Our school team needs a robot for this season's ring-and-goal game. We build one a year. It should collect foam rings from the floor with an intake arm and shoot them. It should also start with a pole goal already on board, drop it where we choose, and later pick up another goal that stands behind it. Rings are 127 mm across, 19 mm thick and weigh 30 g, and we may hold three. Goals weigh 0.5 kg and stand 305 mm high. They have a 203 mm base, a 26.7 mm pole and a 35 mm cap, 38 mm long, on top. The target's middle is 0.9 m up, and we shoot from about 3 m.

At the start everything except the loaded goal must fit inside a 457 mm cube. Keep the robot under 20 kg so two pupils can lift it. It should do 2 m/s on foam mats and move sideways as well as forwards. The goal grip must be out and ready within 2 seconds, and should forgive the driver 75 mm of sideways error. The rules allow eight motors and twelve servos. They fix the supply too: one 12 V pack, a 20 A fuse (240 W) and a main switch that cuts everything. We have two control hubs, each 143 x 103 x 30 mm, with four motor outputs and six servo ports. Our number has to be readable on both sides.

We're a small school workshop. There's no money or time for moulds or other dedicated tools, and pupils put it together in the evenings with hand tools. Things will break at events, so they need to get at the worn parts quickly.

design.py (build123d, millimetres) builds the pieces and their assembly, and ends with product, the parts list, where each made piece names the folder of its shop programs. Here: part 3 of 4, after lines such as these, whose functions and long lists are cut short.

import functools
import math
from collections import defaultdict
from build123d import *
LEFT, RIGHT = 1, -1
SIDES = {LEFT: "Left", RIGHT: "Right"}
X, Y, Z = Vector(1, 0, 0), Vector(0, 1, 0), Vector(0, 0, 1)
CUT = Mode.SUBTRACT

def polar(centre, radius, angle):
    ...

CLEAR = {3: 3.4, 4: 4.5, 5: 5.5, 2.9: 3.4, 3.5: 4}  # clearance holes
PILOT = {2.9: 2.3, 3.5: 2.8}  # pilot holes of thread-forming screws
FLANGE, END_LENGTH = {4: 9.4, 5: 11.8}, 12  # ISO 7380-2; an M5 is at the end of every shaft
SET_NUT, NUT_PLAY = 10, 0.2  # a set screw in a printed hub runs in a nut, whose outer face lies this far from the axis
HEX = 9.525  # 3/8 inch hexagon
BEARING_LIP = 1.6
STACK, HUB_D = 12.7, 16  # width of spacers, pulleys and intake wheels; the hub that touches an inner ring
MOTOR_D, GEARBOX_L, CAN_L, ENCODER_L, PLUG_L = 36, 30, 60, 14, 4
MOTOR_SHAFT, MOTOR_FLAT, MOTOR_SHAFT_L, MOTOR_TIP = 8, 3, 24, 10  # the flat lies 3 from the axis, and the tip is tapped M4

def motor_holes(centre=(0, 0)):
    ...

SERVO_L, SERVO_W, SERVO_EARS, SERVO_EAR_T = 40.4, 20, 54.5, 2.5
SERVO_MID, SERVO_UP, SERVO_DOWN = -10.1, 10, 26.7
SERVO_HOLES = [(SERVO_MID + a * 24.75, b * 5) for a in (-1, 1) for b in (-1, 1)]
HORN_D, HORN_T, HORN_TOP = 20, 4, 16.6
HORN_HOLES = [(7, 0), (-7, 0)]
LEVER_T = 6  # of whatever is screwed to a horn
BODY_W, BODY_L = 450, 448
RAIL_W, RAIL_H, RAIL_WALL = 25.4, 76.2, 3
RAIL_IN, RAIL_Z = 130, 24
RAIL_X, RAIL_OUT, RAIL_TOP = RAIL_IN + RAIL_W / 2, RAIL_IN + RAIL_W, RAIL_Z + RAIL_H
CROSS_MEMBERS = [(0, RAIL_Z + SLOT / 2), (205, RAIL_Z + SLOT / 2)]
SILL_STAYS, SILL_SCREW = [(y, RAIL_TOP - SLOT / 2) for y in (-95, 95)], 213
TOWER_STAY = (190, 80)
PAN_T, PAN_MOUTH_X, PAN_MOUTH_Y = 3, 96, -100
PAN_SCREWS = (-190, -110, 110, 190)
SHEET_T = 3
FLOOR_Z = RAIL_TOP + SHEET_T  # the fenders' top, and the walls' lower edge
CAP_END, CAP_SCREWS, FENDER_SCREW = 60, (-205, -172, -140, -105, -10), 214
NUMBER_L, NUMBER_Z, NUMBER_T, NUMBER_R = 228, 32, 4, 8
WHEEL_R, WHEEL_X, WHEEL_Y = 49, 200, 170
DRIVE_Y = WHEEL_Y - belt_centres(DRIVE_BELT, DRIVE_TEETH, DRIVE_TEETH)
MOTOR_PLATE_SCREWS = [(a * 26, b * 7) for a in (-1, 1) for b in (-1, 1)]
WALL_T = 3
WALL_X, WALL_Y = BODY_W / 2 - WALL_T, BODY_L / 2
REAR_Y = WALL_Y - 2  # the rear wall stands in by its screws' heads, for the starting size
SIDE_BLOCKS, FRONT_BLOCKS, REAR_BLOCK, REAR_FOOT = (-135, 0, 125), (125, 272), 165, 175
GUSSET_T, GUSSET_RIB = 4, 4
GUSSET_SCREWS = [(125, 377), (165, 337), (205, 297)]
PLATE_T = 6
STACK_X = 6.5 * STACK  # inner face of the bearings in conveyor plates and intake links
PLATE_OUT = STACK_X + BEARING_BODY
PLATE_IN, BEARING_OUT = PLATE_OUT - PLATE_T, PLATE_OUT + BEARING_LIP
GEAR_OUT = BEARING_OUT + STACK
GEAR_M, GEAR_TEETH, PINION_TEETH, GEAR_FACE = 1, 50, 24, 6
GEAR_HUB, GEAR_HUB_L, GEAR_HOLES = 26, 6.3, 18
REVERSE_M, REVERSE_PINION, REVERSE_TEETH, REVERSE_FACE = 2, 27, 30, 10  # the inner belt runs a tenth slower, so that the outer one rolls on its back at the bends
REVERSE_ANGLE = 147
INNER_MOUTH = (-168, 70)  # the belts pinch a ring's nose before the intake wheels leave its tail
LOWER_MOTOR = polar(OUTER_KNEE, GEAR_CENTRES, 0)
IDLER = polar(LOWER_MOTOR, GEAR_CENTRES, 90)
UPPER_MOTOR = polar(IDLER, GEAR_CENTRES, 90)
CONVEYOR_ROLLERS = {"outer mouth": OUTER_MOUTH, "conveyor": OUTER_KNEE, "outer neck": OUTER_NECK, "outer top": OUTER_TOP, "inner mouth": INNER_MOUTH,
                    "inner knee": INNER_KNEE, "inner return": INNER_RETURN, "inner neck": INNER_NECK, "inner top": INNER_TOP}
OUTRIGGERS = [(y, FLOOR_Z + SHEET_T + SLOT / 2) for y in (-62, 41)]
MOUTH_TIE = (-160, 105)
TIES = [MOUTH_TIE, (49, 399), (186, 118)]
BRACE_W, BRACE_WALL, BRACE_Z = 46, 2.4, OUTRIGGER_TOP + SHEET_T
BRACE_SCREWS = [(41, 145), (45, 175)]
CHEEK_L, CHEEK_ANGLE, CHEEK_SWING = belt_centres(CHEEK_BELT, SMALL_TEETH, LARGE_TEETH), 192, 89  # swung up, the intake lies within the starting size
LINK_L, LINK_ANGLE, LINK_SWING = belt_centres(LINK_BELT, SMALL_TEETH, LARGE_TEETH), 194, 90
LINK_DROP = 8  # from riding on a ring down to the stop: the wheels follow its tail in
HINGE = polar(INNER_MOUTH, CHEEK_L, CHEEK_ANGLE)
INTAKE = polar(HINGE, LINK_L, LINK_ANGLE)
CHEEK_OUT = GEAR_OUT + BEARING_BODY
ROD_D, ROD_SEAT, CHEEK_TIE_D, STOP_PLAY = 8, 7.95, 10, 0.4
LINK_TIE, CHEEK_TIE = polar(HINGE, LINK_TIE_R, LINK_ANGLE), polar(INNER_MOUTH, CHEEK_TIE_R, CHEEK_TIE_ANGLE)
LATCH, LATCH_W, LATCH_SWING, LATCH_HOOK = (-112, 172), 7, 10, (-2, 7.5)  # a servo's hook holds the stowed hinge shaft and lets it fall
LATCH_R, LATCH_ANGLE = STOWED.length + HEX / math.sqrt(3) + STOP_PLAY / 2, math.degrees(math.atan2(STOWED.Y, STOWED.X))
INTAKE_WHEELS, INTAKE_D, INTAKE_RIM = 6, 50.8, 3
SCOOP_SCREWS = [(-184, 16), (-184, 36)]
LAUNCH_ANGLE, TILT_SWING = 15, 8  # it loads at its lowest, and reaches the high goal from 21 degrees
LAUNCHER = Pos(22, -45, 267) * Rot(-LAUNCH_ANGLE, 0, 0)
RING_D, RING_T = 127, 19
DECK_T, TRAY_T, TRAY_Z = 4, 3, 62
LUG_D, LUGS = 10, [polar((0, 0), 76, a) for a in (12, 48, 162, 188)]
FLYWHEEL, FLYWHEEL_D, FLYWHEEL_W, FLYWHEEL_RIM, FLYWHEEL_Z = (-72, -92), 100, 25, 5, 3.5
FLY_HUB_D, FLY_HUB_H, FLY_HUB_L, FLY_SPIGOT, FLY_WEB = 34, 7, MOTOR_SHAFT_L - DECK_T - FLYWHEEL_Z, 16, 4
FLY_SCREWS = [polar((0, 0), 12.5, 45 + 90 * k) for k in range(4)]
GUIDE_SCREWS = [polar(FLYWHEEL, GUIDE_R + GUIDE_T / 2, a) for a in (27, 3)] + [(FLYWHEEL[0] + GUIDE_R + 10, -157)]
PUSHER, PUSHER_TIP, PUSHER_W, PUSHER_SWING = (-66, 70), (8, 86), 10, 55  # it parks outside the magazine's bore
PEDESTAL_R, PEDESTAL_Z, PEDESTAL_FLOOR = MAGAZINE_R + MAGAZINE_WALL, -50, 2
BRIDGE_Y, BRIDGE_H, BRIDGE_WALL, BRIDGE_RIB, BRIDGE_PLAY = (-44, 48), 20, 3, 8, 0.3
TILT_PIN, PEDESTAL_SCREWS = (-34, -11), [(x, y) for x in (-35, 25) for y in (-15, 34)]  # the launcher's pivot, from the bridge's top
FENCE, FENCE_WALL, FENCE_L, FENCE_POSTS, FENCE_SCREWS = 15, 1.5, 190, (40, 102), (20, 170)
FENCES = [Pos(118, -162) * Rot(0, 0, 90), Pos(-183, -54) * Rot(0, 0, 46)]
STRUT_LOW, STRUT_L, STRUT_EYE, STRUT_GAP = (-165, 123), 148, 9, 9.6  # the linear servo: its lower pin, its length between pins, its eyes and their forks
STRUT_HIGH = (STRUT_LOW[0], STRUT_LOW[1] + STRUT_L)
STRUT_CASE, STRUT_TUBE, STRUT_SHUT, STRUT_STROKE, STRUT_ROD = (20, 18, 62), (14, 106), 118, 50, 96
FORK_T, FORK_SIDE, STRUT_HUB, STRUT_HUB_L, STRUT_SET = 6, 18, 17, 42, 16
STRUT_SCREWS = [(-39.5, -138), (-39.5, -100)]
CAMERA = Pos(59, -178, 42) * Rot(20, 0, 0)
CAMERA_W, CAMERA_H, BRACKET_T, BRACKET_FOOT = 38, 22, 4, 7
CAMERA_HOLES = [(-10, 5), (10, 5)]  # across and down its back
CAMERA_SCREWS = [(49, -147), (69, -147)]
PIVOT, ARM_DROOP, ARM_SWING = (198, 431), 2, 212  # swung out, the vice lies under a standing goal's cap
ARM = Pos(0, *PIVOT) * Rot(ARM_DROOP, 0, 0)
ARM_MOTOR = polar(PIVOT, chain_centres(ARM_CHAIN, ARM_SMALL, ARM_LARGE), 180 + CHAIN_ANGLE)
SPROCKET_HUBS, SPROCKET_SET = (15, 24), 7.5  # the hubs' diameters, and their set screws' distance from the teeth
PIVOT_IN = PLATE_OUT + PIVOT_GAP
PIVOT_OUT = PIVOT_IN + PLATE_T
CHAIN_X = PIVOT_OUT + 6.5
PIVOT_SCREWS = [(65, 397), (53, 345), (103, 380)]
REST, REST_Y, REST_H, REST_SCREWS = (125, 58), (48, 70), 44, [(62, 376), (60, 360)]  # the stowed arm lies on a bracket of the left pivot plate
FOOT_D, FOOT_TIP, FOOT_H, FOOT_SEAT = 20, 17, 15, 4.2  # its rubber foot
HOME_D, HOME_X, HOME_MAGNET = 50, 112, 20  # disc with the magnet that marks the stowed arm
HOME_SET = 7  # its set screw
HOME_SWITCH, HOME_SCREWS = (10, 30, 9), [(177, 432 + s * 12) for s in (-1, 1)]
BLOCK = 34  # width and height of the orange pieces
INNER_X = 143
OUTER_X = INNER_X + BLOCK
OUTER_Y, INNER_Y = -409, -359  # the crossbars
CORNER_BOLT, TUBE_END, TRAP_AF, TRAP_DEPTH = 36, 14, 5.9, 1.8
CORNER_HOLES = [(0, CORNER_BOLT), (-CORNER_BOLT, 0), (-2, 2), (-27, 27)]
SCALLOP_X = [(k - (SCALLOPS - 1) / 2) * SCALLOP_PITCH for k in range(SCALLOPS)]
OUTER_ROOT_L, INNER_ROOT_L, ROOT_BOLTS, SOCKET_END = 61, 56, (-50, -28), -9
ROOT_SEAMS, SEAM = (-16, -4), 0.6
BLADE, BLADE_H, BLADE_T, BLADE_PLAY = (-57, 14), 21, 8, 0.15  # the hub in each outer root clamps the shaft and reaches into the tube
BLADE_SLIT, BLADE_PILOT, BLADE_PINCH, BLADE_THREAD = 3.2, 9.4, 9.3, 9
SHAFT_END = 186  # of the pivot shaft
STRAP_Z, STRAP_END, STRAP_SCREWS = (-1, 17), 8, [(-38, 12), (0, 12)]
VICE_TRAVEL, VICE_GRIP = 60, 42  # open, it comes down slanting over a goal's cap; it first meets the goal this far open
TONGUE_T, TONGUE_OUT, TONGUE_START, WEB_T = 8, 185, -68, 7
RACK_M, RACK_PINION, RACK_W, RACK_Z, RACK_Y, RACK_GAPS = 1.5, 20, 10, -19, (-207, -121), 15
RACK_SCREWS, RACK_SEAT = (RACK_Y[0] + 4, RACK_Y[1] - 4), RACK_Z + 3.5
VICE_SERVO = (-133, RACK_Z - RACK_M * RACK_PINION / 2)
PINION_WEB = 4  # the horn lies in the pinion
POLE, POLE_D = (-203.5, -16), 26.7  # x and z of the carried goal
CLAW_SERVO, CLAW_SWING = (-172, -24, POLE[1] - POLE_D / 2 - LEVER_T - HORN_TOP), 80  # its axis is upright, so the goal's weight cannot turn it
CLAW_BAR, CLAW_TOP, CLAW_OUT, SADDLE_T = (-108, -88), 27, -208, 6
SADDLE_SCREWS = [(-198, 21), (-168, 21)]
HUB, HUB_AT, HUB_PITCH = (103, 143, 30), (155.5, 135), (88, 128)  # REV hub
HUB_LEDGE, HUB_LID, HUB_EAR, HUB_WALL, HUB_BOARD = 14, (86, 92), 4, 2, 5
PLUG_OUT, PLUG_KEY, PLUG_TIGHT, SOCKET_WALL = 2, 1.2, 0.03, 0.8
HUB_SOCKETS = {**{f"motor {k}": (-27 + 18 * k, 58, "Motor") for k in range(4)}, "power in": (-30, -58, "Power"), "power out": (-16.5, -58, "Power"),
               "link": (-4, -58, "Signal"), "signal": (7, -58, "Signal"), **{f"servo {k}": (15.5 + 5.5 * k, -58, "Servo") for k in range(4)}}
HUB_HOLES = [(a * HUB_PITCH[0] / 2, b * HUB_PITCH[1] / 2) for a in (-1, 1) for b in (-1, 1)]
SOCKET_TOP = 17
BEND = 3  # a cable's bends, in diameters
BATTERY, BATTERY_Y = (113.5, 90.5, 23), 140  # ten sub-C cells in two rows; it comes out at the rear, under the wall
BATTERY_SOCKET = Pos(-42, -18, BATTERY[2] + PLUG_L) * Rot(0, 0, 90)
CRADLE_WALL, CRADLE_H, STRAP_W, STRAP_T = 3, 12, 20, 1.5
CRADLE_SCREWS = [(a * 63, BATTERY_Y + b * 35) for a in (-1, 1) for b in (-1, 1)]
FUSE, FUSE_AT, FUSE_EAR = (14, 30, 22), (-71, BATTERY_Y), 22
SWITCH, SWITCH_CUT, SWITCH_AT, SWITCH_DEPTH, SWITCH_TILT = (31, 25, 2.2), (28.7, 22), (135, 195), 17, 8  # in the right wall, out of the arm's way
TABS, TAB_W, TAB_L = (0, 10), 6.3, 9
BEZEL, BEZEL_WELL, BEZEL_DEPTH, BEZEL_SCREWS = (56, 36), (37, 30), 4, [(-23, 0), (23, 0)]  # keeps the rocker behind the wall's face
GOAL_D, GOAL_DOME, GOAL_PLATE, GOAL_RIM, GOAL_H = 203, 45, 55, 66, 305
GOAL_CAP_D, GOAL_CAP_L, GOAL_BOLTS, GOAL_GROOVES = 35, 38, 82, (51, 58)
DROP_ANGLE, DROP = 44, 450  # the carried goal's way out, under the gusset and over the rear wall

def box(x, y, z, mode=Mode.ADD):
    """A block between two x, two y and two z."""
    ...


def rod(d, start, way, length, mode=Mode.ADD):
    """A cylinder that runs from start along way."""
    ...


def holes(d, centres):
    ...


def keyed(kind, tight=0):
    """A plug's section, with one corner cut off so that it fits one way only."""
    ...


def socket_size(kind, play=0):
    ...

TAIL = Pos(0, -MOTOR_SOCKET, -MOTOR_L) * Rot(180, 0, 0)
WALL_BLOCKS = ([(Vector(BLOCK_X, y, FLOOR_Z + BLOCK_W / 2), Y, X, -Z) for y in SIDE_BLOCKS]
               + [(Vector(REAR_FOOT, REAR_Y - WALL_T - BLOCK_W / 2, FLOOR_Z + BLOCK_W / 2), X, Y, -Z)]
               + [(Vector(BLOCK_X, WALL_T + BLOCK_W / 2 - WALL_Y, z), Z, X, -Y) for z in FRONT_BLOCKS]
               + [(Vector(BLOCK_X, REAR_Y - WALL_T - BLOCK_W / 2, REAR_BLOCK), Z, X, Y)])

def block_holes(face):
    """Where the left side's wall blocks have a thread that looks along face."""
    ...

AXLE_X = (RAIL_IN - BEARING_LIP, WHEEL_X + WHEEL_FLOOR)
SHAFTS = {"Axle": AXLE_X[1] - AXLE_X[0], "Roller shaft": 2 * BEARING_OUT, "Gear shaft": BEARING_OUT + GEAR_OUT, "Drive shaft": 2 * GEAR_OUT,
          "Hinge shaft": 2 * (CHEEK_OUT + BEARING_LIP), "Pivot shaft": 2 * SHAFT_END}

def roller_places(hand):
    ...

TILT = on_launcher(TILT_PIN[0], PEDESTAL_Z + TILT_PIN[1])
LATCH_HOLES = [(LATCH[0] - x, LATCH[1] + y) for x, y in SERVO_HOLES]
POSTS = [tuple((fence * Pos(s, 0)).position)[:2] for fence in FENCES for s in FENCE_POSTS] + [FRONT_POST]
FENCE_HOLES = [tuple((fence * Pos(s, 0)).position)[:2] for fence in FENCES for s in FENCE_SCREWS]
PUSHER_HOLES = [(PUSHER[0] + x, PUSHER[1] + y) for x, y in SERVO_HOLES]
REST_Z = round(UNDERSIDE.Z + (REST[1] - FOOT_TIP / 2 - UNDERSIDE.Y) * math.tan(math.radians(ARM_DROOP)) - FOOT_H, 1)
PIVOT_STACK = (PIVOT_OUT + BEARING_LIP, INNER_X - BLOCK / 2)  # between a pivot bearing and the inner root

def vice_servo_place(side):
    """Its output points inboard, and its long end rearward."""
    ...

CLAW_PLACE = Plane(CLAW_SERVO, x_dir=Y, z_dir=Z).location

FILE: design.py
# ======== Electrics

def hub_outline(inset):
    """The hub's plan, with its corners left free for the screws."""
    with BuildSketch() as plan:
        RectangleRounded(HUB[0] - 2 * inset, HUB[1] - 2 * inset, 3)
        with GridLocations(HUB[0], HUB[1], 2, 2):
            RectangleRounded(26 + 2 * inset, 26 + 2 * inset, 4, mode=CUT)
    return plan.sketch


def make_hub_case():
    with BuildPart() as case:
        with BuildSketch():
            RectangleRounded(*HUB[:2], 4)
            holes(CLEAR[3], HUB_HOLES)
        extrude(amount=HUB_EAR)
        extrude(hub_outline(0), amount=HUB_LEDGE - HUB_WALL)
        extrude(Pos(0, 0, HUB_BOARD) * hub_outline(HUB_WALL), amount=HUB_LEDGE, mode=CUT)
    return case.part


def make_hub_board():
    """Four motor bridges, the processor, the supply's capacitors and keyed sockets."""
    top = HUB_BOARD + 1.6
    with BuildPart() as board:
        extrude(Pos(0, 0, HUB_BOARD) * hub_outline(HUB_WALL + 0.3), amount=1.6)
        box((-10, 10), (-18, 2), (top, top + 2))
        for k in range(4):
            x = HUB_SOCKETS[f"motor {k}"][0]
            box((x - 6, x + 6), (24, 40), (top, top + 3))
            rod(8, (x, 14, top), Z, 11)
        for x, y, kind in HUB_SOCKETS.values():
            with BuildSketch(Plane.XY.offset(top)), Locations((x, y)):
                Rectangle(*socket_size(kind))
            extrude(amount=SOCKET_TOP - top)
            extrude(Pos(x, y, SOCKET_TOP) * keyed(kind), amount=-PLUG_L, mode=CUT)
    return board.part


def make_hub_lid():
    low = HUB_LEDGE - HUB_WALL
    with BuildPart() as lid:
        with BuildSketch(Plane.XY.offset(low)):
            RectangleRounded(*HUB_LID, 3)
        extrude(amount=HUB[2] - low)
        chamfer(lid.edges().group_by(Axis.Z)[-1], 2)
        extrude(Pos(0, 0, low) * hub_outline(0), amount=HUB_WALL)
        with BuildSketch(Plane.XY.offset(low)):
            Rectangle(HUB_LID[0] - 3 * HUB_WALL, HUB_LID[1] - 3 * HUB_WALL)
        extrude(amount=HUB[2] - low - HUB_WALL, mode=CUT)
        with BuildSketch(Plane.XY.offset(low)):
            for x, y, kind in HUB_SOCKETS.values():
                with Locations((x, y)):
                    Rectangle(*socket_size(kind, 0.2))
        extrude(amount=HUB_WALL, mode=CUT)
    return lid.part


def make_battery():
    with BuildPart() as pack:
        Box(*BATTERY, align=(Align.CENTER, Align.CENTER, Align.MIN))
        fillet(pack.edges().filter_by(Axis.Y), 8)
        with BuildSketch(Plane(BATTERY_SOCKET)):
            Rectangle(*socket_size("Power"))
            add(keyed("Power"), mode=CUT)
        extrude(amount=-PLUG_L)
    return pack.part


def make_battery_cradle():
    """A fence round the battery, with the chassis' x and y."""
    with BuildPart() as cradle:
        with BuildSketch():
            for x, y in CRADLE_SCREWS[2:]:
                SlotCenterPoint((0, y), (x, y), LUG_D)
            with Locations((0, BATTERY_Y)):
                RectangleRounded(BATTERY[0] + 2 * CRADLE_WALL + 0.6, BATTERY[1] + 2 * CRADLE_WALL + 2 * STRAP_T + 1, 3)
                Rectangle(BATTERY[0] + 0.6, BATTERY[1] + 0.6, mode=CUT)
                Rectangle(STRAP_W + 0.6, BATTERY[1] + 2 * STRAP_T + 1, mode=CUT)
            holes(PILOT[3.5], CRADLE_SCREWS)
        extrude(amount=CRADLE_H)
    return cradle.part


def make_battery_strap():
    """Hook and loop, round the battery and the pan."""
    with BuildPart() as strap:
        with BuildSketch(Plane.YZ), Locations((0, (BATTERY[2] - PAN_T) / 2)):
            RectangleRounded(BATTERY[1] + 2 * STRAP_T, BATTERY[2] + PAN_T + 2 * STRAP_T, STRAP_T)
            Rectangle(BATTERY[1], BATTERY[2] + PAN_T, mode=CUT)
        extrude(amount=STRAP_W / 2, both=True)
    return strap.part


def make_fuse_holder():
    wide, long, high = FUSE
    with BuildPart() as holder:
        with BuildSketch():
            SlotCenterToCenter(2 * FUSE_EAR, wide, rotation=90)
            holes(3, [(0, end * FUSE_EAR) for end in (-1, 1)])
        extrude(amount=5)
        box((-wide / 2, wide / 2), (-long / 2, long / 2), (0, high))
        box((-2.5, 2.5), (-9.5, 9.5), (high, high + 7))  # the blade fuse
    return holder.part


def make_switch_bezel():
    """It lies on the wall at z = 0, and the switch snaps into its floor."""
    with BuildPart() as bezel:
        with BuildSketch():
            RectangleRounded(*BEZEL, 4)
            Rectangle(*SWITCH_CUT, mode=CUT)
            holes(PILOT[2.9], BEZEL_SCREWS)
        extrude(amount=-BEZEL_DEPTH - WALL_T)
        with BuildSketch():
            RectangleRounded(*BEZEL_WELL, 3)
        extrude(amount=-BEZEL_DEPTH, mode=CUT)
    return bezel.part


def make_switch_housing():
    """Its rim seats at z = 0, and wedges snap behind the panel."""
    long, wide = SWITCH_CUT[0] - 0.3, SWITCH_CUT[1] - 0.3
    with BuildPart() as housing:
        with BuildSketch():
            RectangleRounded(*SWITCH[:2], 1)
        extrude(amount=SWITCH[2])
        box((-long / 2, long / 2), (-wide / 2, wide / 2), (-SWITCH_DEPTH, 0))
        with BuildSketch(Plane.XZ):
            Polygon((long / 2, -WALL_T), (long / 2, -11), (long / 2 + 0.75, -WALL_T - 0.05), align=None)
            mirror(about=Plane.YZ)
        extrude(amount=5, both=True)
        box((1 - long / 2, long / 2 - 1), (0.7 - wide / 2, wide / 2 - 0.7), (-5.5, SWITCH[2]), CUT)
        rod(1.3, (0, 0.3 - wide / 2, SWITCH[2] / 2), Y, wide - 0.6, CUT)
        for x in TABS:
            box((x - 0.4, x + 0.4), (-TAB_W / 2, TAB_W / 2), (-SWITCH_DEPTH - TAB_L, -SWITCH_DEPTH))
    return housing.part


def make_switch_rocker():
    """About its pivot."""
    reach = SWITCH_CUT[0] / 2 - 1.5
    with BuildPart() as rocker:
        with BuildSketch(Plane.XZ):
            Circle(reach)
            Polygon((0, 1.4), (-reach, 3.2), (-reach, -2), (reach, -2), (reach, 3.2), align=None, mode=Mode.INTERSECT)
        extrude(amount=SWITCH_CUT[1] / 2 - 1, both=True)
        rod(1.2, (0, 0.5 - SWITCH_CUT[1] / 2, 0), Y, SWITCH_CUT[1] - 1)
    return rocker.part


# ======== Game pieces

def make_goal_base():
    """A weighted bowl with the six bolts that hold its plate."""
    with BuildPart() as base:
        with BuildSketch(Plane.XZ):
            with Locations((0, GOAL_DOME)):
                Ellipse(GOAL_D / 2 - 2, GOAL_DOME)
            Rectangle(GOAL_D, GOAL_DOME, align=Align.MIN, mode=Mode.INTERSECT)
            Polygon((0, GOAL_DOME), (GOAL_D / 2, GOAL_DOME), (GOAL_D / 2, GOAL_RIM - 3), (GOAL_D / 2 - 1.5, GOAL_RIM), (GOAL_D / 2 - 4, GOAL_RIM), (GOAL_D / 2 - 4, GOAL_PLATE - 3), (0, GOAL_PLATE - 3), align=None)
            with Locations(*[(GOAL_D / 2, z) for z in GOAL_GROOVES]):
                Rectangle(2 * SEAM, 2 * SEAM, mode=CUT)
        revolve(axis=Axis.Z)
        for k in range(6):
            rod(11, (*polar((0, 0), GOAL_BOLTS, 60 * k), GOAL_PLATE - 3), Z, 7)
    return base.part


def make_goal_pole():
    with BuildPart() as pole:
        with BuildSketch(Plane.XY.offset(GOAL_PLATE)):
            Circle(GOAL_D / 2 - 4.1)
            holes(11.1, [polar((0, 0), GOAL_BOLTS, 60 * k) for k in range(6)])
        extrude(amount=-3)
        rod(POLE_D, (0, 0, GOAL_PLATE), Z, GOAL_H - GOAL_PLATE - 4)
    return pole.part


def make_goal_cap():
    with BuildPart() as cap:
        rod(GOAL_CAP_D, (0, 0, GOAL_H), -Z, GOAL_CAP_L)
        chamfer(cap.edges().sort_by(Axis.Z)[-1], 3)
        rod(POLE_D, (0, 0, GOAL_H - 4), -Z, GOAL_CAP_L, CUT)
    return cap.part


def make_ring():
    with BuildPart() as ring:
        Torus((RING_D - RING_T) / 2, RING_T / 2)
    return ring.part


# ======== Where each copy goes, on which body, and in which order

PLACES, BODIES, JOINS = defaultdict(list), defaultdict(list, frame=[]), []
JOINTS, LOOPS, COUPLES, DRIVES, STOPS, TYRES = [], [], [], [], [], []
TERMINALS, BOARDS, LIDS = {}, {}, {}  # where a lead ends, with z along the lead; each side's hub board and lid
STEPS = [[]]  # the order of assembly; a group that is being built aside lies on top


def fit(piece, place, body="frame"):
    PLACES[piece].append(place)
    BODIES[body].append(name := f"{piece}-{len(PLACES[piece])}")
    return name


def put(names, way=None, travel=40, **more):
    step = {"put": [names] if isinstance(names, str) else names, **more}
    STEPS[-1].append(step | {"from": way, "travel": travel} if way else step)
    return names


def aside():
    STEPS.append([])


def bring(name, way=None, travel=40, **more):
    """Ends the group that was built aside, and puts it in."""
    steps = STEPS.pop()
    STEPS[-1].append({"group": name, "steps": steps})
    put(f"@{name}", way, travel, **more)


def across(x, centre=(0, 0), way=LEFT, turn=0):
    """On a crosswise axis through centre (y, z), facing left or right, and turned about +x."""
    return Plane((x, *centre), x_dir=Y, z_dir=X * way).location * Rot(0, 0, turn * way)


def upright(side, inner, thickness):
    """The place of an upright plate whose inner face is that far from the middle."""
    return across(inner if side == LEFT else -inner - thickness)


def facing(place):
    return Plane(place).z_dir


def screws(piece, place, centres=((0, 0),), body="frame", travel=None):
    """Screws or nuts on the plane of place, put in along its z."""
    length = float(piece.rpartition("x")[2]) if "x" in piece else 0
    return put([fit(piece, place * Pos(*c), body) for c in centres], facing(place), travel or length + 8)


def side_screws(piece, side, x, centres, body="frame", way=1, frame=Pos(), **more):
    """Screws whose heads lie at x on that side and look outward (way 1) or inward."""
    return put([fit(piece, frame * across(side * x, c, side * way), body) for c in centres], facing(frame * across(0, way=side * way)), more.get("travel", float(piece.rpartition("x")[2]) + 8))


def end_screw(side, x, centre, body, way=1, frame=Pos()):
    put(fit("End screw", frame * across(side * x, centre, side * way), body), X * side * way, END_LENGTH + 6)


def bearing(place, host, fixed, turning, kind="Bearing"):
    outer, inner = fit(f"{kind} outer ring", place, fixed), fit(f"{kind} inner ring", place, turning)
    JOINS.append([outer, host, "press"])
    put([outer, inner], facing(place), 12)


def hinge(name, on, place, **more):
    JOINTS.append({"name": name, "type": "hinge", "on": on, "moves": name, "at": place.position, "axis": facing(place)} | more)


def plug(kind, place, host, body="frame"):
    JOINS.append([put(fit(f"{kind} plug", place, body), facing(place), 2 * PLUG_L), host, "press"])
    return place * Pos(0, 0, PLUG_OUT)


def gearmotor(kind, place, body, way=None, turn=0, clock=0, on="frame"):
    """Puts a motor in and plugs its lead in; gives its fixed and its turning part."""
    case = place * Rot(0, 0, clock)
    parts = [fit(f"{kind} {part}", case, on) for part in ("gearbox", "motor", "encoder")] + [fit(f"{kind} motor shaft", place * Rot(0, 0, turn), body)]
    put(parts, way)
    TERMINALS[body] = plug("Motor", case * TAIL, parts[2], on)
    return [parts[0], parts[-1]]


def set_screw(piece, place, flat, body):
    """Through a hub's +y, on the flat of its shaft."""
    length = float(piece.rpartition("x")[2])
    put(fit(piece, place * Pos(0, flat + length, 0) * Rot(-90, 0, 0), body), Plane(place).y_dir, 25)


def set_nut(place, way, body):
    put(fit("Nut M4", place * Pos(0, SET_NUT, 0) * Rot(90, 0, 0) * Rot(0, 0, 90), body), way, 20)


def servo(place, on, body, turn=0):
    TERMINALS[body] = place * Pos(SERVO_MID - SERVO_L / 2, 0, 4 - SERVO_DOWN) * Rot(0, -90, 0)
    return [fit("Servo", place, on), fit("Servo output", place * Rot(0, 0, turn), body)]


def belt_between(x, first, second):
    return across(x, first, turn=math.degrees(math.atan2(second[1] - first[1], second[0] - first[0])))


def couple(follows, drive, *between, **more):
    COUPLES.append({"follows": follows, "drive": drive, "between": list(between), **more})


def fit_wall_blocks(side, blocks):
    mirrored = lambda v: Vector(side * v.X, v.Y, v.Z)
    return [fit("Wall block", Plane(mirrored(centre), x_dir=mirrored(first), z_dir=mirrored(long)).location) for centre, long, first, _ in blocks]

def fit_rail(side):
    """A rail with its two wheel drives, stays, fender and number plate."""
    out = X * side
    rail = put(fit(f"{SIDES[side]} rail", Pos(side * RAIL_X, 0, RAIL_Z)))
    JOINS.extend([nut, rail, "crimp"] for nut in put([fit("Rivet nut", Pos(side * RAIL_X, y, RAIL_TOP)) for y, _ in OUTRIGGERS], Z, 20))
    for end, word in ((-1, "front"), (1, "rear")):
        wheel, motor = f"{SIDES[side].lower()} {word} wheel", f"{SIDES[side].lower()} {word} motor"
        axle, spindle = (end * WHEEL_Y, WHEEL_R), (end * DRIVE_Y, WHEEL_R)
        driven = put(fit("Axle pulley", across(side * RAIL_X, axle), wheel), Y * end, 90)
        belt = put(fit("Drive belt", belt_between(side * RAIL_X, spindle, axle)), in_place="threaded")
        bearing(across(side * RAIL_IN, axle, -side), rail, "frame", wheel, "Axle bearing")
        bearing(across(side * RAIL_OUT, axle, side), rail, "frame", wheel, "Axle bearing")
        put(fit("Axle", across(side * sum(AXLE_X) / 2, axle), wheel), out, 50)
        end_screw(side, AXLE_X[0], axle, wheel, way=-1)
        aside()
        face, seat = across(side * (RAIL_IN - SHEET_T), spindle, side), across(side * RAIL_X, spindle, side)
        by = gearmotor("Drive", face, motor, clock=0 if side == LEFT else 180)  # socket down, clear of the outer belt
        put(fit("Motor plate", face), out)
        screws("Screw M3x8", face * Pos(0, 0, SHEET_T), motor_holes())
        driver = put(fit("Drive pulley", seat, motor), out)
        set_screw("Set screw M3x5", seat, MOTOR_FLAT, motor)
        bring(motor, -out)
        side_screws("Screw M3x6", side, RAIL_IN - SHEET_T, [(spindle[0] + y, WHEEL_R + z) for y, z in MOTOR_PLATE_SCREWS], way=-1)
        hinge(wheel, "frame", across(side * RAIL_X, axle))
        hinge(motor, "frame", across(side * RAIL_IN, spindle))
        couple(motor, wheel, driver, driven, belt=belt)
        DRIVES.append({"joint": wheel, "by": by, "rated": 0.47, "peak": 1.7, "speed": 2610})
    put([fit("Sill stay", across(side * RAIL_OUT, c, side)) for c in SILL_STAYS], out)
    side_screws("Screw M5x12", side, RAIL_OUT - RAIL_WALL, SILL_STAYS, way=-1, travel=45)
    put([fit("Slot nut", Pos(side * SILL_SCREW, *c)) for c in SILL_STAYS], out, 20)
    put(fit("Tower stay", across(side * PLATE_OUT, TOWER_STAY, side)), -out)
    side_screws("Screw M5x12", side, RAIL_IN + RAIL_WALL, [TOWER_STAY], travel=45)
    aside()
    put(fit("Fender", Pos(0, 0, RAIL_TOP) if side == LEFT else Pos(0, 0, FLOOR_Z) * Rot(0, 180, 0)))
    put(fit_wall_blocks(side, [b for b in WALL_BLOCKS if b[3] == -Z]), Z)
    screws("Screw M4x12", Pos(0, 0, RAIL_TOP) * Rot(0, 180, 0), [(-side * p.X, p.Y) for p in block_holes(-Z)])
    hub = Pos(side * HUB_AT[0], HUB_AT[1], FLOOR_Z)
    _, BOARDS[side], LIDS[side] = put([fit(part, hub) for part in ("Hub case", "Hub board", "Hub lid")], Z)
    screws("Screw M3x12", hub * Pos(0, 0, HUB_EAR), HUB_HOLES)
    screws("Lock nut M3", hub * Pos(0, 0, -SHEET_T) * Rot(0, 180, 0), HUB_HOLES)
    bring(f"{SIDES[side].lower()} fender", Z)
    put(fit("Rail cap", Pos(side * RAIL_X, 0, FLOOR_Z)), Z)
    screws("Screw M3x10", Pos(side * RAIL_X, 0, FLOOR_Z + SHEET_T), [(0, y) for y in CAP_SCREWS])
    screws("Screw M3x6", Pos(side * RAIL_X, FENDER_SCREW, FLOOR_Z))
    screws("Screw M4x8", Pos(side * SILL_SCREW, 0, FLOOR_Z), [(0, y) for y, _ in SILL_STAYS])
    put(fit("Number plate", upright(side, BODY_W / 2 - NUMBER_T, NUMBER_T)), out)
    side_screws("Screw M5x16", side, BODY_W / 2, SILL_STAYS)


def fit_chassis():
    for side in SIDES:
        aside()
        fit_rail(side)
        bring(f"{SIDES[side].lower()} rail", X * side if side == RIGHT else None)
        if side == LEFT:
            put([fit("Cross member", across(-RAIL_IN, c)) for c in CROSS_MEMBERS], -X, 120)
        side_screws("Screw M5x12", side, RAIL_IN + RAIL_WALL, CROSS_MEMBERS, travel=45)
    for side in SIDES:
        for end, word in ((-1, "front"), (1, "rear")):
            wheel, axle, hand = f"{SIDES[side].lower()} {word} wheel", (end * WHEEL_Y, WHEEL_R), side * end
            place = across(side * WHEEL_X, axle, side)
            rollers = []
            for k, pin in enumerate(roller_places(hand), 1):
                rollers.append(fit("Mecanum roller", place * pin, f"{wheel} roller {k}"))
                hinge(f"{wheel} roller {k}", wheel, place * pin)
            put([fit(f"{SIDES[hand]} hand mecanum frame", place, wheel), *rollers], X * side, 80)
            end_screw(side, AXLE_X[1], axle, wheel)
            TYRES.append([wheel, *rollers])
    aside()
    under = Pos(0, 0, RAIL_Z - PAN_T) * Rot(0, 180, 0)
    put(fit("Belly pan", Pos(0, 0, RAIL_Z - PAN_T)))
    put(fit("Battery cradle", Pos(0, 0, RAIL_Z)), Z)
    screws("Tapping screw 3.5x13", under, CRADLE_SCREWS)
    put(fit("Fuse holder", Pos(*FUSE_AT, RAIL_Z)), Z)
    screws("Screw M3x8", under, [(-FUSE_AT[0], FUSE_AT[1] + end * FUSE_EAR) for end in (-1, 1)])
    battery = put(fit("Battery", Pos(0, BATTERY_Y, RAIL_Z)), Z)
    TERMINALS["battery"] = plug("Power", Pos(0, BATTERY_Y, RAIL_Z) * BATTERY_SOCKET, battery)
    JOINS.append([put(fit("Battery strap", Pos(0, BATTERY_Y, RAIL_Z)), in_place="tied"), battery, "tie"])
    bring("belly pan", -Z, 60)
    screws("Screw M3x6", under, [(side * RAIL_X, y) for side in SIDES for y in PAN_SCREWS])


GEAR_TURN = 180 / GEAR_TEETH  # a gap of the lower motor's gear faces the pinion
TURNS = {"idler": 180 / PINION_TEETH, "inner knee": REVERSE_ANGLE * (1 + REVERSE_PINION / REVERSE_TEETH) + 180 + 180 / REVERSE_TEETH}
CONVEYOR_AXES = {**CONVEYOR_ROLLERS, "idler": IDLER}
LONG_SHAFTS = {"conveyor": ("Drive shaft", 0), "inner mouth": ("Hinge shaft", 0), "inner knee": ("Gear shaft", -STACK / 2), "idler": ("Gear shaft", STACK / 2)}
ROLLER_WAYS = {"outer mouth": -Z, "conveyor": -Z, "inner knee": -Z, "inner neck": Y, "outer neck": Y, "idler": Y}  # the others go in from the front


def fit_latch():
    """It is drawn open. Its hook rises in front of the stowed hinge shaft."""
    ears, turn = across(-PLATE_IN, LATCH, turn=180), LATCH_ANGLE + LATCH_SWING - 180
    by = put(servo(ears, "frame", "latch", turn), X, 60)
    side_screws("Screw M3x16", RIGHT, PLATE_OUT, LATCH_HOLES)
    screws("Lock nut M3", ears * Pos(0, 0, SERVO_EAR_T), SERVO_HOLES, travel=25)
    horn = ears * Pos(0, 0, HORN_TOP) * Rot(0, 0, turn)
    put(fit("Intake latch", horn, "latch"), X)
    screws("Screw M3x10", horn * Pos(0, 0, LEVER_T), HORN_HOLES, "latch")
    hinge("latch", "frame", across(-PLATE_IN, LATCH, RIGHT), range=[0, LATCH_SWING])
    DRIVES.append({"joint": "latch", "by": by, **SERVO_RATING})


def fit_conveyor_side(side):
    """A conveyor plate with its bearings, outriggers and pivot plate; the left one carries the brace and three motors, the right one the latch."""
    out, gears = X * side, {}
    plate = put(fit("Conveyor plate", upright(side, PLATE_IN, PLATE_T)))
    for name, centre in CONVEYOR_AXES.items():
        bearing(across(side * PLATE_OUT, centre, side, TURNS.get(name, 0)), plate, "frame", name)
    put([fit("Outrigger", across(side * PLATE_OUT, c, side)) for c in OUTRIGGERS], out)
    side_screws("Screw M5x16", side, PLATE_IN, OUTRIGGERS, way=-1)
    JOINS.extend([bush, plate, "press"] for bush in put([fit("Pivot spacer", across(side * PIVOT_IN, c, -side)) for c in PIVOT_SCREWS], out))
    pivot_plate = put(fit("Pivot plate", upright(side, PIVOT_IN, PLATE_T)), out)
    side_screws("Flanged screw M5x20", side, PLATE_IN, PIVOT_SCREWS, way=-1)
    bearing(ARM * across(side * PIVOT_OUT, way=side), pivot_plate, "frame", "arm")
    if side == RIGHT:
        put(fit("Home switch", across(-PIVOT_OUT, (HOME_SCREWS[0][0], PIVOT[1] + 1), RIGHT)), out)
        side_screws("Screw M3x8", side, PIVOT_OUT + SHEET_T, HOME_SCREWS)
        fit_latch()
        return plate, gears
    put(fit("Tower brace", upright(side, PLATE_OUT, BRACE_W)), out, 80)
    side_screws("Tapping screw 3.5x16", side, PLATE_IN, BRACE_SCREWS, way=-1)
    for name, centre, joint in (("lower motor", LOWER_MOTOR, "conveyor"), ("upper motor", UPPER_MOTOR, "idler")):
        by = gearmotor("Conveyor", across(PLATE_IN, centre), name, -X, GEAR_TURN)
        screws("Screw M3x12", across(PLATE_OUT, centre), motor_holes())
        seat = across(GEAR_OUT, centre, turn=GEAR_TURN)
        gears[name] = put(fit("Motor gear", seat, name), X)
        set_screw("Set screw M4x8", seat * Pos(0, 0, -GEAR_FACE - GEAR_HUB_L / 2), MOTOR_FLAT, name)
        hinge(name, "frame", across(PLATE_IN, centre))
        DRIVES.append({"joint": joint, "by": by, "rated": 0.45, "peak": 1.7, "speed": 2790})
    by = gearmotor("Arm", across(PIVOT_IN, ARM_MOTOR), "arm motor", -X)
    screws("Screw M3x12", across(PIVOT_OUT, ARM_MOTOR), motor_holes())
    gears["arm motor"] = put(fit("Arm motor sprocket", across(CHAIN_X, ARM_MOTOR), "arm motor"), X)
    set_screw("Set screw M4x8", across(CHAIN_X + SPROCKET_SET, ARM_MOTOR), MOTOR_FLAT, "arm motor")
    hinge("arm motor", "frame", across(PIVOT_IN, ARM_MOTOR))
    DRIVES.append({"joint": "arm", "by": by, "rated": 7.9, "peak": 27, "speed": 129})  # the peak is the stalled motor's
    return plate, gears


def fit_conveyor():
    """The frame is closed first. Each roller then drops in between its bearings and takes its shaft, so it comes out alone too."""
    aside()
    right, _ = fit_conveyor_side(RIGHT)
    bring("right conveyor plate")
    put([fit("Conveyor tie", across(0, c)) for c in TIES], X)
    side_screws("Screw M4x16", RIGHT, PLATE_OUT, TIES)
    put(fit("Strut foot", across(0, MOUTH_TIE)), X, 120)
    set_nut(across(STRUT_SET, MOUTH_TIE), X, "frame")
    set_screw("Set screw M4x8", across(STRUT_SET, MOUTH_TIE), HEX / 2, "frame")
    aside()
    left, gears = fit_conveyor_side(LEFT)
    bring("left conveyor plate", X, 160)
    side_screws("Screw M4x16", LEFT, PLATE_OUT, TIES)
    aside()
    put(fit("Arm rest", Pos()))
    put(fit("Rubber foot", Pos(*REST, REST_Z)), Z)
    screws("Tapping screw 3.5x13", Pos(*REST, REST_Z + FOOT_SEAT), travel=35)
    bring("arm rest", X)
    side_screws("Screw M4x16", LEFT, PIVOT_OUT + LUG_D, REST_SCREWS, travel=45)
    rollers = {}
    for name, centre in CONVEYOR_AXES.items():
        (shaft, x), turn = LONG_SHAFTS.get(name, ("Roller shaft", 0)), TURNS.get(name, 0)
        piece, place = ("Idler sleeve", across(-STACK_X, centre)) if name == "idler" else ("Conveyor roller", across(0, centre, turn=turn))
        rollers[name] = put(fit(piece, place, name), ROLLER_WAYS.get(name, -Y), 160)
        put(fit(shaft, across(x, centre, turn=turn), name), -X, 2 * CHEEK_OUT + 10)
        for side in SIDES if name not in LONG_SHAFTS else ():
            end_screw(side, BEARING_OUT, centre, name)
        hinge(name, "frame", across(0, centre))
    # Each flat belt is threaded open, drawn together in the welding clamp and butt-welded there; a worn one is cut off
    inner, outer = (put(fit(piece, across(0)), in_place="threaded") for piece in ("Inner belt", "Outer belt"))
    pinions = {name: put(fit("Pinion", across(GEAR_OUT, CONVEYOR_AXES[name], turn=TURNS.get(name, 0)), name), X) for name in ("conveyor", "idler")}
    reversing = [put(fit(piece, across(-GEAR_OUT, CONVEYOR_AXES[name], turn=TURNS.get(name, 0)), name), -X) for piece, name in (("Reversing pinion", "conveyor"), ("Reversing gear", "inner knee"))]
    for name, (shaft, x) in LONG_SHAFTS.items():
        for side in SIDES if name != "inner mouth" else ():
            end_screw(side, SHAFTS[shaft] / 2 + side * x, CONVEYOR_AXES[name], name)
    couple("lower motor", "conveyor", gears["lower motor"], pinions["conveyor"], ratio=-PINION_TEETH / GEAR_TEETH)
    couple("idler", "lower motor", pinions["idler"], gears["lower motor"], ratio=-GEAR_TEETH / PINION_TEETH)
    couple("upper motor", "idler", gears["upper motor"], pinions["idler"], ratio=-PINION_TEETH / GEAR_TEETH)
    couple("inner knee", "conveyor", *reversing[::-1], ratio=-REVERSE_PINION / REVERSE_TEETH)
    for name in CONVEYOR_ROLLERS:
        drive, belt = ("conveyor", outer) if name.startswith("outer") else ("inner knee", inner)
        if name not in ("conveyor", "inner knee"):
            couple(name, drive, rollers[name], rollers[drive], belt=belt, crossed=name == "inner return")
    return (left, right), gears["arm motor"]


def fit_intake(plates):
    """Built from the right cheek to the left one, on the conveyor's inner mouth shaft. Each belt is laid slack on its large pulley, and the small one slides into it."""
    belt_x, link_x, far = GEAR_OUT - STACK / 2, INTAKE_WHEELS * STACK, 2 * CHEEK_OUT + 30

    def cheek(side):
        aside()
        plate = put(fit("Intake cheek", upright(side, CHEEK_OUT - PLATE_T, PLATE_T), "intake arm"))
        for centre, shaft in ((INNER_MOUTH, "inner mouth"), (HINGE, "hinge shaft")):
            bearing(across(side * CHEEK_OUT, centre, side), plate, "intake arm", shaft)
        bring(f"{SIDES[side].lower()} cheek", X * side)
        end_screw(side, CHEEK_OUT + BEARING_LIP, INNER_MOUTH, "inner mouth")
        return plate

    def link(side):
        aside()
        plate = put(fit("Intake link", upright(side, PLATE_IN, PLATE_T) * Pos(*HINGE) * Rot(0, 0, LINK_ANGLE), "intake link"))
        for centre, shaft in ((HINGE, "hinge shaft"), (INTAKE, "intake roller")):
            bearing(across(side * PLATE_OUT, centre, side), plate, "intake link", shaft)
        bring(f"{SIDES[side].lower()} link", X, far)
        return plate

    put(fit("Scoop", Pos()), -Y, 60)
    for side in SIDES:
        side_screws("Tapping screw 2.9x13", side, PLATE_OUT, SCOOP_SCREWS)
    first = put(fit("Large intake pulley", across(-belt_x, INNER_MOUTH), "inner mouth"), -X)
    belt = put(fit("Cheek belt", belt_between(-belt_x, INNER_MOUTH, HINGE), "intake arm"), in_place="threaded")
    cheeks = [cheek(RIGHT)]
    cheek_tie = put(fit("Cheek tie", across(0, CHEEK_TIE), "intake arm"), X, far)
    side_screws("Screw M5x16", RIGHT, CHEEK_OUT, [CHEEK_TIE], "intake arm")
    put(fit("Hinge shaft", across(0, HINGE), "hinge shaft"), X)
    end_screw(RIGHT, CHEEK_OUT + BEARING_LIP, HINGE, "hinge shaft")
    second = put(fit("Small intake pulley", across(-belt_x, HINGE), "hinge shaft"), X, far)
    couple("hinge shaft", "inner mouth", second, first, belt=belt)
    links = [link(RIGHT)]
    link_tie = put(fit("Link tie", across(0, LINK_TIE), "intake link"), X, 60)
    put(fit("Roller shaft", across(0, INTAKE), "intake roller"), X)
    end_screw(RIGHT, BEARING_OUT, INTAKE, "intake roller")
    for k in range(2 * INTAKE_WHEELS):
        put(fit("Intake wheel" if k % 2 else "Shaft spacer", across((k - INTAKE_WHEELS) * STACK, INTAKE), "intake roller"), X, far)
    third = put(fit("Large intake pulley", across(link_x, HINGE), "hinge shaft"), X, far)
    set_screw("Set screw M3x5", across(link_x, HINGE), HEX / 2, "hinge shaft")
    belt = put(fit("Link belt", belt_between(link_x, HINGE, INTAKE), "intake link"), in_place="threaded")
    fourth = put(fit("Small intake pulley", across(link_x, INTAKE), "intake roller"), X, far)
    couple("intake roller", "hinge shaft", fourth, third, belt=belt)
    links.append(link(LEFT))
    JOINS.extend([link_tie, plate, "press"] for plate in links)
    end_screw(LEFT, BEARING_OUT, INTAKE, "intake roller")
    put([fit("Shaft spacer", across(belt_x, c), shaft) for c, shaft in ((INNER_MOUTH, "inner mouth"), (HINGE, "hinge shaft"))], X)
    cheeks.append(cheek(LEFT))
    end_screw(LEFT, CHEEK_OUT + BEARING_LIP, HINGE, "hinge shaft")
    side_screws("Screw M5x16", LEFT, CHEEK_OUT, [CHEEK_TIE], "intake arm")
    for side in SIDES:
        end_screw(side, CHEEK_OUT + STOP_PLAY, LINK_TIE, "intake link")
    # A hand lifts the intake before the match; when the latch opens, it falls onto its stops. The link floats on the ring that it draws in
    hinge("intake arm", "frame", across(0, INNER_MOUTH, RIGHT), range=[0, CHEEK_SWING], holds_by="hand", after={"intake link": -LINK_DROP})
    hinge("intake link", "intake arm", across(0, HINGE, RIGHT), range=[-LINK_DROP, LINK_SWING], holds_by="load")
    for joint, ends, tie, stops in (("intake arm", (0, CHEEK_SWING), cheek_tie, plates), ("intake link", (-LINK_DROP, LINK_SWING), link_tie, cheeks)):
        STOPS.extend({"joint": joint, "at": at, "between": [tie, plate]} for at in ends for plate in stops)
    hinge("hinge shaft", "intake arm", across(0, HINGE))
    hinge("intake roller", "intake link", across(0, INTAKE))


def fit_launcher():
    body, level = "launcher", lambda z: LAUNCHER * Pos(0, 0, z)
    up, forward = facing(LAUNCHER), -Plane(LAUNCHER).y_dir

    def from_below(piece, z, centres):
        put([fit(piece, level(z) * Pos(*c) * Rot(180, 0, 0), body) for c in centres], -up, 30)

    put(fit("Deck", level(-DECK_T), body))
    face = level(-DECK_T) * Pos(*FLYWHEEL)
    by = gearmotor("Flywheel", face, "flywheel", -up, clock=180, on=body)
    screws("Screw M3x10", level(0), motor_holes(FLYWHEEL), body)
    put(fit("Strut head", LAUNCHER, body), -up)
    screws("Tapping screw 3.5x16", level(0), STRUT_SCREWS, body)
    hub = level(FLYWHEEL_Z) * Pos(*FLYWHEEL)
    put(fit("Flywheel hub", hub, "flywheel"), up)
    screws("Flanged screw M4x8", hub * Pos(0, 0, FLY_HUB_L), body="flywheel")
    set_screw("Set screw M4x8", hub * Pos(0, 0, FLY_HUB_H / 2), MOTOR_FLAT, "flywheel")
    put(fit("Flywheel", hub, "flywheel"), up)
    screws("Screw M3x10", hub * Pos(0, 0, FLY_HUB_H + FLY_WEB), FLY_SCREWS, "flywheel", 25)
    hinge("flywheel", body, face)
    DRIVES.append({"joint": "flywheel", "by": by, "rated": 0.04, "peak": 0.14, "speed": 34800})
    ears = level(-DECK_T - SERVO_EAR_T) * Pos(*PUSHER)
    by = put(servo(ears, body, "pusher"), -up)
    screws("Screw M3x12", level(0), PUSHER_HOLES, body)
    put([fit("Lock nut M3", ears * Pos(*c) * Rot(180, 0, 90), body) for c in SERVO_HOLES], -up, 35)
    put(fit("Pusher", ears * Pos(0, 0, HORN_TOP), "pusher"), up)
    screws("Screw M3x10", ears * Pos(0, 0, HORN_TOP + LEVER_T), HORN_HOLES, "pusher")
    hinge("pusher", body, ears * Rot(180, 0, 0), range=[0, PUSHER_SWING])
    DRIVES.append({"joint": "pusher", "by": by, **SERVO_RATING})
    put(fit("Guide", LAUNCHER, body), up)
    from_below("Tapping screw 3.5x13", -DECK_T, GUIDE_SCREWS)
    put(fit("Magazine", LAUNCHER, body), up, 80)
    put(fit("Pedestal", level(PEDESTAL_Z), body), -up)
    from_below("Tapping screw 3.5x22", -DECK_T - PLATE_T, LUGS)
    put(fit("Bridge", level(PEDESTAL_Z) * Pos(-LAUNCHER.position.X, 0), body), -up, 80)
    from_below("Tapping screw 3.5x16", PEDESTAL_Z - BRIDGE_WALL, PEDESTAL_SCREWS)
    aside()
    back, top = LAUNCHER * CAMERA * Pos(0, CAMERA_W / 2 + BRACKET_T, 0) * Rot(-90, 0, 0), level(TRAY_Z + TRAY_T)
    put(fit("Camera bracket", LAUNCHER, body))
    put(fit("Camera", LAUNCHER * CAMERA, body), -facing(back))
    screws("Screw M3x10", back, CAMERA_HOLES, body)
    put(fit("Tray", level(TRAY_Z), body), up)
    screws("Tapping screw 2.9x9.5", top, CAMERA_SCREWS, body)
    put([fit("Post", LAUNCHER * Pos(*c), body) for c in POSTS], -up)
    screws("Tapping screw 3.5x13", top, POSTS, body)
    put([fit("Fence", top * Pos(0, 0, FENCE / 2) * fence, body) for fence in FENCES], up)
    from_below("Tapping screw 2.9x9.5", TRAY_Z, FENCE_HOLES)
    bring("tray", up, 80)
    from_below("Tapping screw 3.5x13", -DECK_T, POSTS)
    put(fit("Tilt pin", across(0, TILT)), X, 2 * PLATE_OUT)
    return forward


def fit_tilt():
    """The launcher rocks on its pin, and the linear servo sets its angle."""
    for side in SIDES:
        side_screws("Screw M4x16", side, PLATE_OUT, [TILT])
    low, high, fork = Pos(0, *STRUT_LOW), Pos(0, *STRUT_HIGH), STRUT_GAP / 2 + FORK_T
    by = put([fit("Tilt servo", low, "tilt servo"), fit("Tilt servo rod", high, "tilt rod")], -Y, 80)
    for screw, centre, far_side, body in (("Screw M4x30", STRUT_LOW, fork, "frame"), ("Screw M4x40", STRUT_HIGH, STRUT_GAP / 2 + FORK_SIDE, "launcher")):
        side_screws(screw, LEFT, fork, [centre], body)
        screws("Lock nut M4", across(-far_side, centre, RIGHT), body=body, travel=30)
    TERMINALS["tilt servo"] = low * Pos(0, STRUT_CASE[1] / 2, 2 * STRUT_EYE) * Rot(-90, 0, 0)
    raised = Vector(0, *TILT) + (high.position - Vector(0, *TILT)).rotate(Axis.X, -TILT_SWING)
    hinge("tilt", "frame", across(0, TILT, RIGHT), range=[0, TILT_SWING], moves="launcher")
    hinge("tilt servo", "frame", across(0, STRUT_LOW, RIGHT), range=[-1, TILT_SWING])
    JOINTS.append({"name": "tilt rod", "type": "slide", "on": "tilt servo", "moves": "tilt rod", "at": high.position, "axis": Z, "range": [0, math.ceil((raised - low.position).length - STRUT_L)]})
    LOOPS.append({"between": ["tilt rod", "launcher"], "at": high.position, "axis": X})
    DRIVES.append({"joint": "tilt", "by": by, "rated": 2.4, "peak": 5.9, "speed": 13})  # 34 and 83 N, and 16 mm/s, on 5 V and a lever of 71


def fit_u_frame(x, y, tube, crossbar, body):
    """Two tubes and a crossbar, clamped in two split corners."""
    up, top = facing(ARM), BLOCK / 2 - TRAP_DEPTH
    put(fit(crossbar, ARM * Pos(x - TUBE_END, y) * Rot(0, 0, 90), body))
    if body == "vice":
        put(fit("Scalloped bar", ARM * Pos(0, y), body), X, 2 * x)
        screws("Screw M3x35", ARM * Pos(0, y, top), [(s, 0) for s in SCALLOP_X], body)
        screws("Lock nut M3", ARM * Pos(0, y, -top) * Rot(180, 0, 0), [(s, 0) for s in SCALLOP_X], body)
    for side in SIDES:
        upper = ARM * Pos(side * x, y) * Rot(0, 0, 0 if side == LEFT else -90)
        lower = upper * Location((0, 0, 0), (-1, 1, 0), 180)
        put(fit("Corner half", lower, body), -up)
        put(fit(tube, ARM * Pos(side * x, y + TUBE_END), body), up)
        put(fit("Corner half", upper, body), up)
        screws("Screw M3x35", upper * Pos(0, 0, top), CORNER_HOLES, body)
        screws("Lock nut M3", lower * Pos(0, 0, top), CORNER_HOLES, body)


def fit_arm():
    """Gives its two hubs."""
    up, rear = facing(ARM), Plane(ARM).y_dir
    fit_u_frame(INNER_X, INNER_Y, "Inner tube", "Inner crossbar", "vice")
    for side in SIDES:
        word, ears = SIDES[side].lower(), ARM * vice_servo_place(side)
        put(fit("Rack anchor", ARM * Pos(side * INNER_X, 0), "vice"), rear, 160)
        sleeve = put(fit(f"{SIDES[side]} sleeve", ARM, "arm"), rear, 140)
        rack = put(fit("Rack", ARM * Pos(side * INNER_X, 0), "vice"), -up, 50)
        screws("Tapping screw 2.9x13", ARM * Pos(side * INNER_X, 0, RACK_SEAT) * Rot(0, 180, 0), [(0, y) for y in RACK_SCREWS], "vice", 45)
        by = put(servo(ears, "arm", f"{word} pinion"), X * side)
        put([fit("Tapping screw 2.9x9.5", ears * Pos(*c) * Rot(180, 0, 0), "arm") for c in SERVO_HOLES], X * side, 35)
        pinion = put(fit("Rack pinion", ears * Pos(0, 0, HORN_TOP), f"{word} pinion"), X * -side)
        screws("Screw M3x8", ears * Pos(0, 0, HORN_TOP + PINION_WEB), HORN_HOLES, f"{word} pinion")
        hinge(f"{word} pinion", "arm", ARM * across(side * INNER_X, VICE_SERVO, RIGHT))
        couple(f"{word} pinion", "vice", pinion, rack, ratio=360 / (math.pi * RACK_M * RACK_PINION))
        DRIVES.append({"joint": "vice", "by": by, "rated": 36, "peak": 110, "speed": 82})
        STOPS.extend({"joint": "vice", "at": at, "between": [rack, sleeve]} for at in (0, VICE_TRAVEL) if side == LEFT)
    JOINTS.append({"name": "vice", "type": "slide", "on": "arm", "moves": "vice", "at": (ARM * Pos(INNER_X, VICE_SERVO[0])).position, "axis": rear, "range": [0, VICE_TRAVEL]})
    aside()
    fit_u_frame(OUTER_X, OUTER_Y, "Outer tube", "Outer crossbar", "arm")
    bring("outer frame", -rear, 420)
    hubs, bolts = [], [(0, y) for y in ROOT_BOLTS]
    for side in SIDES:
        put(fit("Inner root", ARM * Pos(side * INNER_X, 0), "arm"), rear, 80)
        aside()
        put(fit(f"{SIDES[side]} outer root", ARM * Pos(side * OUTER_X, 0), "arm"))
        hubs.append(put(fit("Arm hub", ARM * across(side * OUTER_X - BLADE_T / 2), "arm"), -rear, 90))
        bring(f"{SIDES[side].lower()} root", rear, 80)
        screws("Screw M3x12", ARM * Pos(side * OUTER_X, 0, BLOCK / 2 - TRAP_DEPTH), bolts, "arm")
        screws("Screw M3x16", ARM * Pos(side * OUTER_X, 0, -BLOCK / 2 - TONGUE_T / 2) * Rot(0, 180, 0), bolts, "arm")
    front = ARM * Plane.XZ.offset(-CLAW_BAR[0]).location
    put(fit("Claw saddle", front, "arm"), up)
    screws("Tapping screw 2.9x16", front * Pos(0, 0, SADDLE_T), SADDLE_SCREWS, "arm")
    return hubs


def fit_pivot(hubs, motor_sprocket):
    """The chain is closed by its connecting link. The goal in the claw is let go before the arm swings, or its base would meet the side wall."""
    sprocket = put(fit("Arm sprocket", ARM * across(CHAIN_X), "arm"), Z, 60)
    aside()
    place = ARM * across(-PIVOT_STACK[1])
    disc = put(fit("Home disc", place, "arm"))
    JOINS.append([put(fit("Magnet", place * Pos(-HOME_MAGNET, 0, PIVOT_STACK[1] - HOME_X - 3), "arm"), X), disc, "glue"])
    set_nut(place * Pos(0, 0, HOME_SET), -X, "arm")
    bring("home disc", Y, 60)
    shaft = put(fit("Pivot shaft", ARM * across(0), "arm"), X, 2 * SHAFT_END + 20)
    for side, hub in zip(SIDES, hubs):
        end_screw(side, SHAFT_END, (0, 0), "arm", frame=ARM)
        screws("Screw M3x20", ARM * Pos(side * OUTER_X, BLADE_PINCH, -BLADE_H / 2) * Rot(0, 180, 0), body="arm")
        JOINS.append([hub, shaft, "clamp"])
        put(fit("Root strap", ARM * upright(side, OUTER_X + BLOCK / 2, SHEET_T), "arm"), X if side == LEFT else facing(ARM))
        side_screws("Tapping screw 2.9x9.5", side, OUTER_X + BLOCK / 2 + SHEET_T, STRAP_SCREWS, "arm", frame=ARM)
    for seat in (ARM * across(CHAIN_X + SPROCKET_SET), place * Pos(0, 0, HOME_SET)):
        set_screw("Set screw M4x8", seat, HEX / 2, "arm")
    chain = put(fit("Arm chain", belt_between(CHAIN_X, ARM_MOTOR, PIVOT)), in_place="threaded")
    hinge("arm", "frame", across(0, PIVOT, RIGHT), range=[0, ARM_SWING], after={"claw": CLAW_SWING, "carried goal": DROP})
    couple("arm motor", "arm", motor_sprocket, sprocket, belt=chain)
    STOPS.append({"joint": "arm", "at": 0, "between": ["Left sleeve-1", "Rubber foot-1"]})


def fit_claw():
    ears = ARM * CLAW_PLACE
    aside()
    by = put(servo(ears, "arm", "claw"))
    put(fit("Claw jaw", ears * Pos(0, 0, HORN_TOP), "claw"), facing(ears))
    screws("Screw M3x10", ears * Pos(0, 0, HORN_TOP + LEVER_T), HORN_HOLES, "claw")
    bring("claw", -facing(ears), 60)
    put([fit("Tapping screw 2.9x9.5", ears * Pos(*c) * Rot(180, 0, 0), "arm") for c in SERVO_HOLES], -facing(ears), 35)
    hinge("claw", "arm", ears, range=[0, CLAW_SWING])
    DRIVES.append({"joint": "claw", "by": by, **SERVO_RATING})


def fit_walls():
    corner_blocks = [b for b in WALL_BLOCKS if b[3] != -Z]
    for side in SIDES:
        aside()
        put(fit(f"{SIDES[side]} side wall", upright(side, WALL_X, WALL_T)))
        put(fit(f"{SIDES[side]} gusset", across(side * WALL_X)), X * -side)
        put([fit("Nut M3", across(side * (WALL_X - GUSSET_T), c, side)) for c in GUSSET_SCREWS], X * -side)
        side_screws("Screw M3x8", side, BODY_W / 2, GUSSET_SCREWS)
        put(fit_wall_blocks(side, corner_blocks), X * -side)
        side_screws("Screw M4x12", side, BODY_W / 2, [(p.Y, p.Z) for p in block_holes(X)[len(SIDE_BLOCKS):]])
        if side == RIGHT:
            bezel = put(fit("Switch bezel", across(-WALL_X, SWITCH_AT, RIGHT)), X)
            screws("Tapping screw 2.9x9.5", across(-BODY_W / 2, SWITCH_AT, RIGHT), BEZEL_SCREWS)
        bring(f"{SIDES[side].lower()} wall", X * side)
        side_screws("Screw M4x12", side, BODY_W / 2, [(p.Y, p.Z) for p in block_holes(X)[:len(SIDE_BLOCKS)]])
    put(fit("Front wall", Plane.XZ.offset(WALL_Y - WALL_T).location), -Y, 120)
    screws("Screw M4x12", Plane.XZ.offset(WALL_Y).location, [(side * p.X, p.Z) for p in block_holes(-Y) for side in SIDES])
    behind = lambda x, z: Plane((x, REAR_Y, z), x_dir=X, z_dir=Y).location
    put(fit("Rear wall", Plane.XZ.offset(-REAR_Y).location), Y)
    put([fit("Screw M4x12", behind(side * p.X, p.Z)) for p in block_holes(Y) for side in SIDES], Y, 20)
    seat = across(BEZEL_DEPTH - WALL_X, SWITCH_AT, RIGHT)
    pivot = seat * Pos(0, 0, SWITCH[2] / 2)
    switch = put([fit("Main switch", seat), fit("Switch rocker", pivot * Rot(0, -SWITCH_TILT, 0), "main switch")], -X)
    JOINS.append([switch[0], bezel, "snap"])
    hinge("main switch", "frame", pivot * Rot(-90, 0, 0), range=[0, 2 * SWITCH_TILT], holds_by=switch)


def fit_game_piece(name, parts, place, way, travel, **more):
    JOINTS.append({"name": name, "type": "slide", "on": "frame", "moves": name, "at": place.position, "axis": way, "range": [0, travel], **more})
    return [fit(part, place, name) for part in parts]

def cable(d, finish, start, *corners, end, body=None, tied=0):
    """A lead from one terminal round corners to another. Each terminal is a place with z along the lead, and how far it runs straight; the first points, as many as tied, move with body."""
    (first, out), (last, into) = start, end
    points = [first.position, (first * Pos(0, 0, out)).position, *map(Vector, corners), (last * Pos(0, 0, into)).position, last.position]
    through = [(points[0], facing(first))]
    for before, corner, after in zip(points, points[1:], points[2:]):
        come, go = (corner - before).normalized(), (after - corner).normalized()
        reach = BEND * d * math.tan(math.radians(come.get_angle(go) / 2))
        through += [(corner - come * reach, come), (corner + go * reach, go)]
    through.append((points[-1], -facing(last)))
    if tied:
        del through[2 * tied - 2]  # the free loop at the joint
    return {"d": d, "finish": f"{finish} rubber", "through": [[body if k < 2 * tied - 2 else "frame", *point] for k, point in enumerate(through)]}
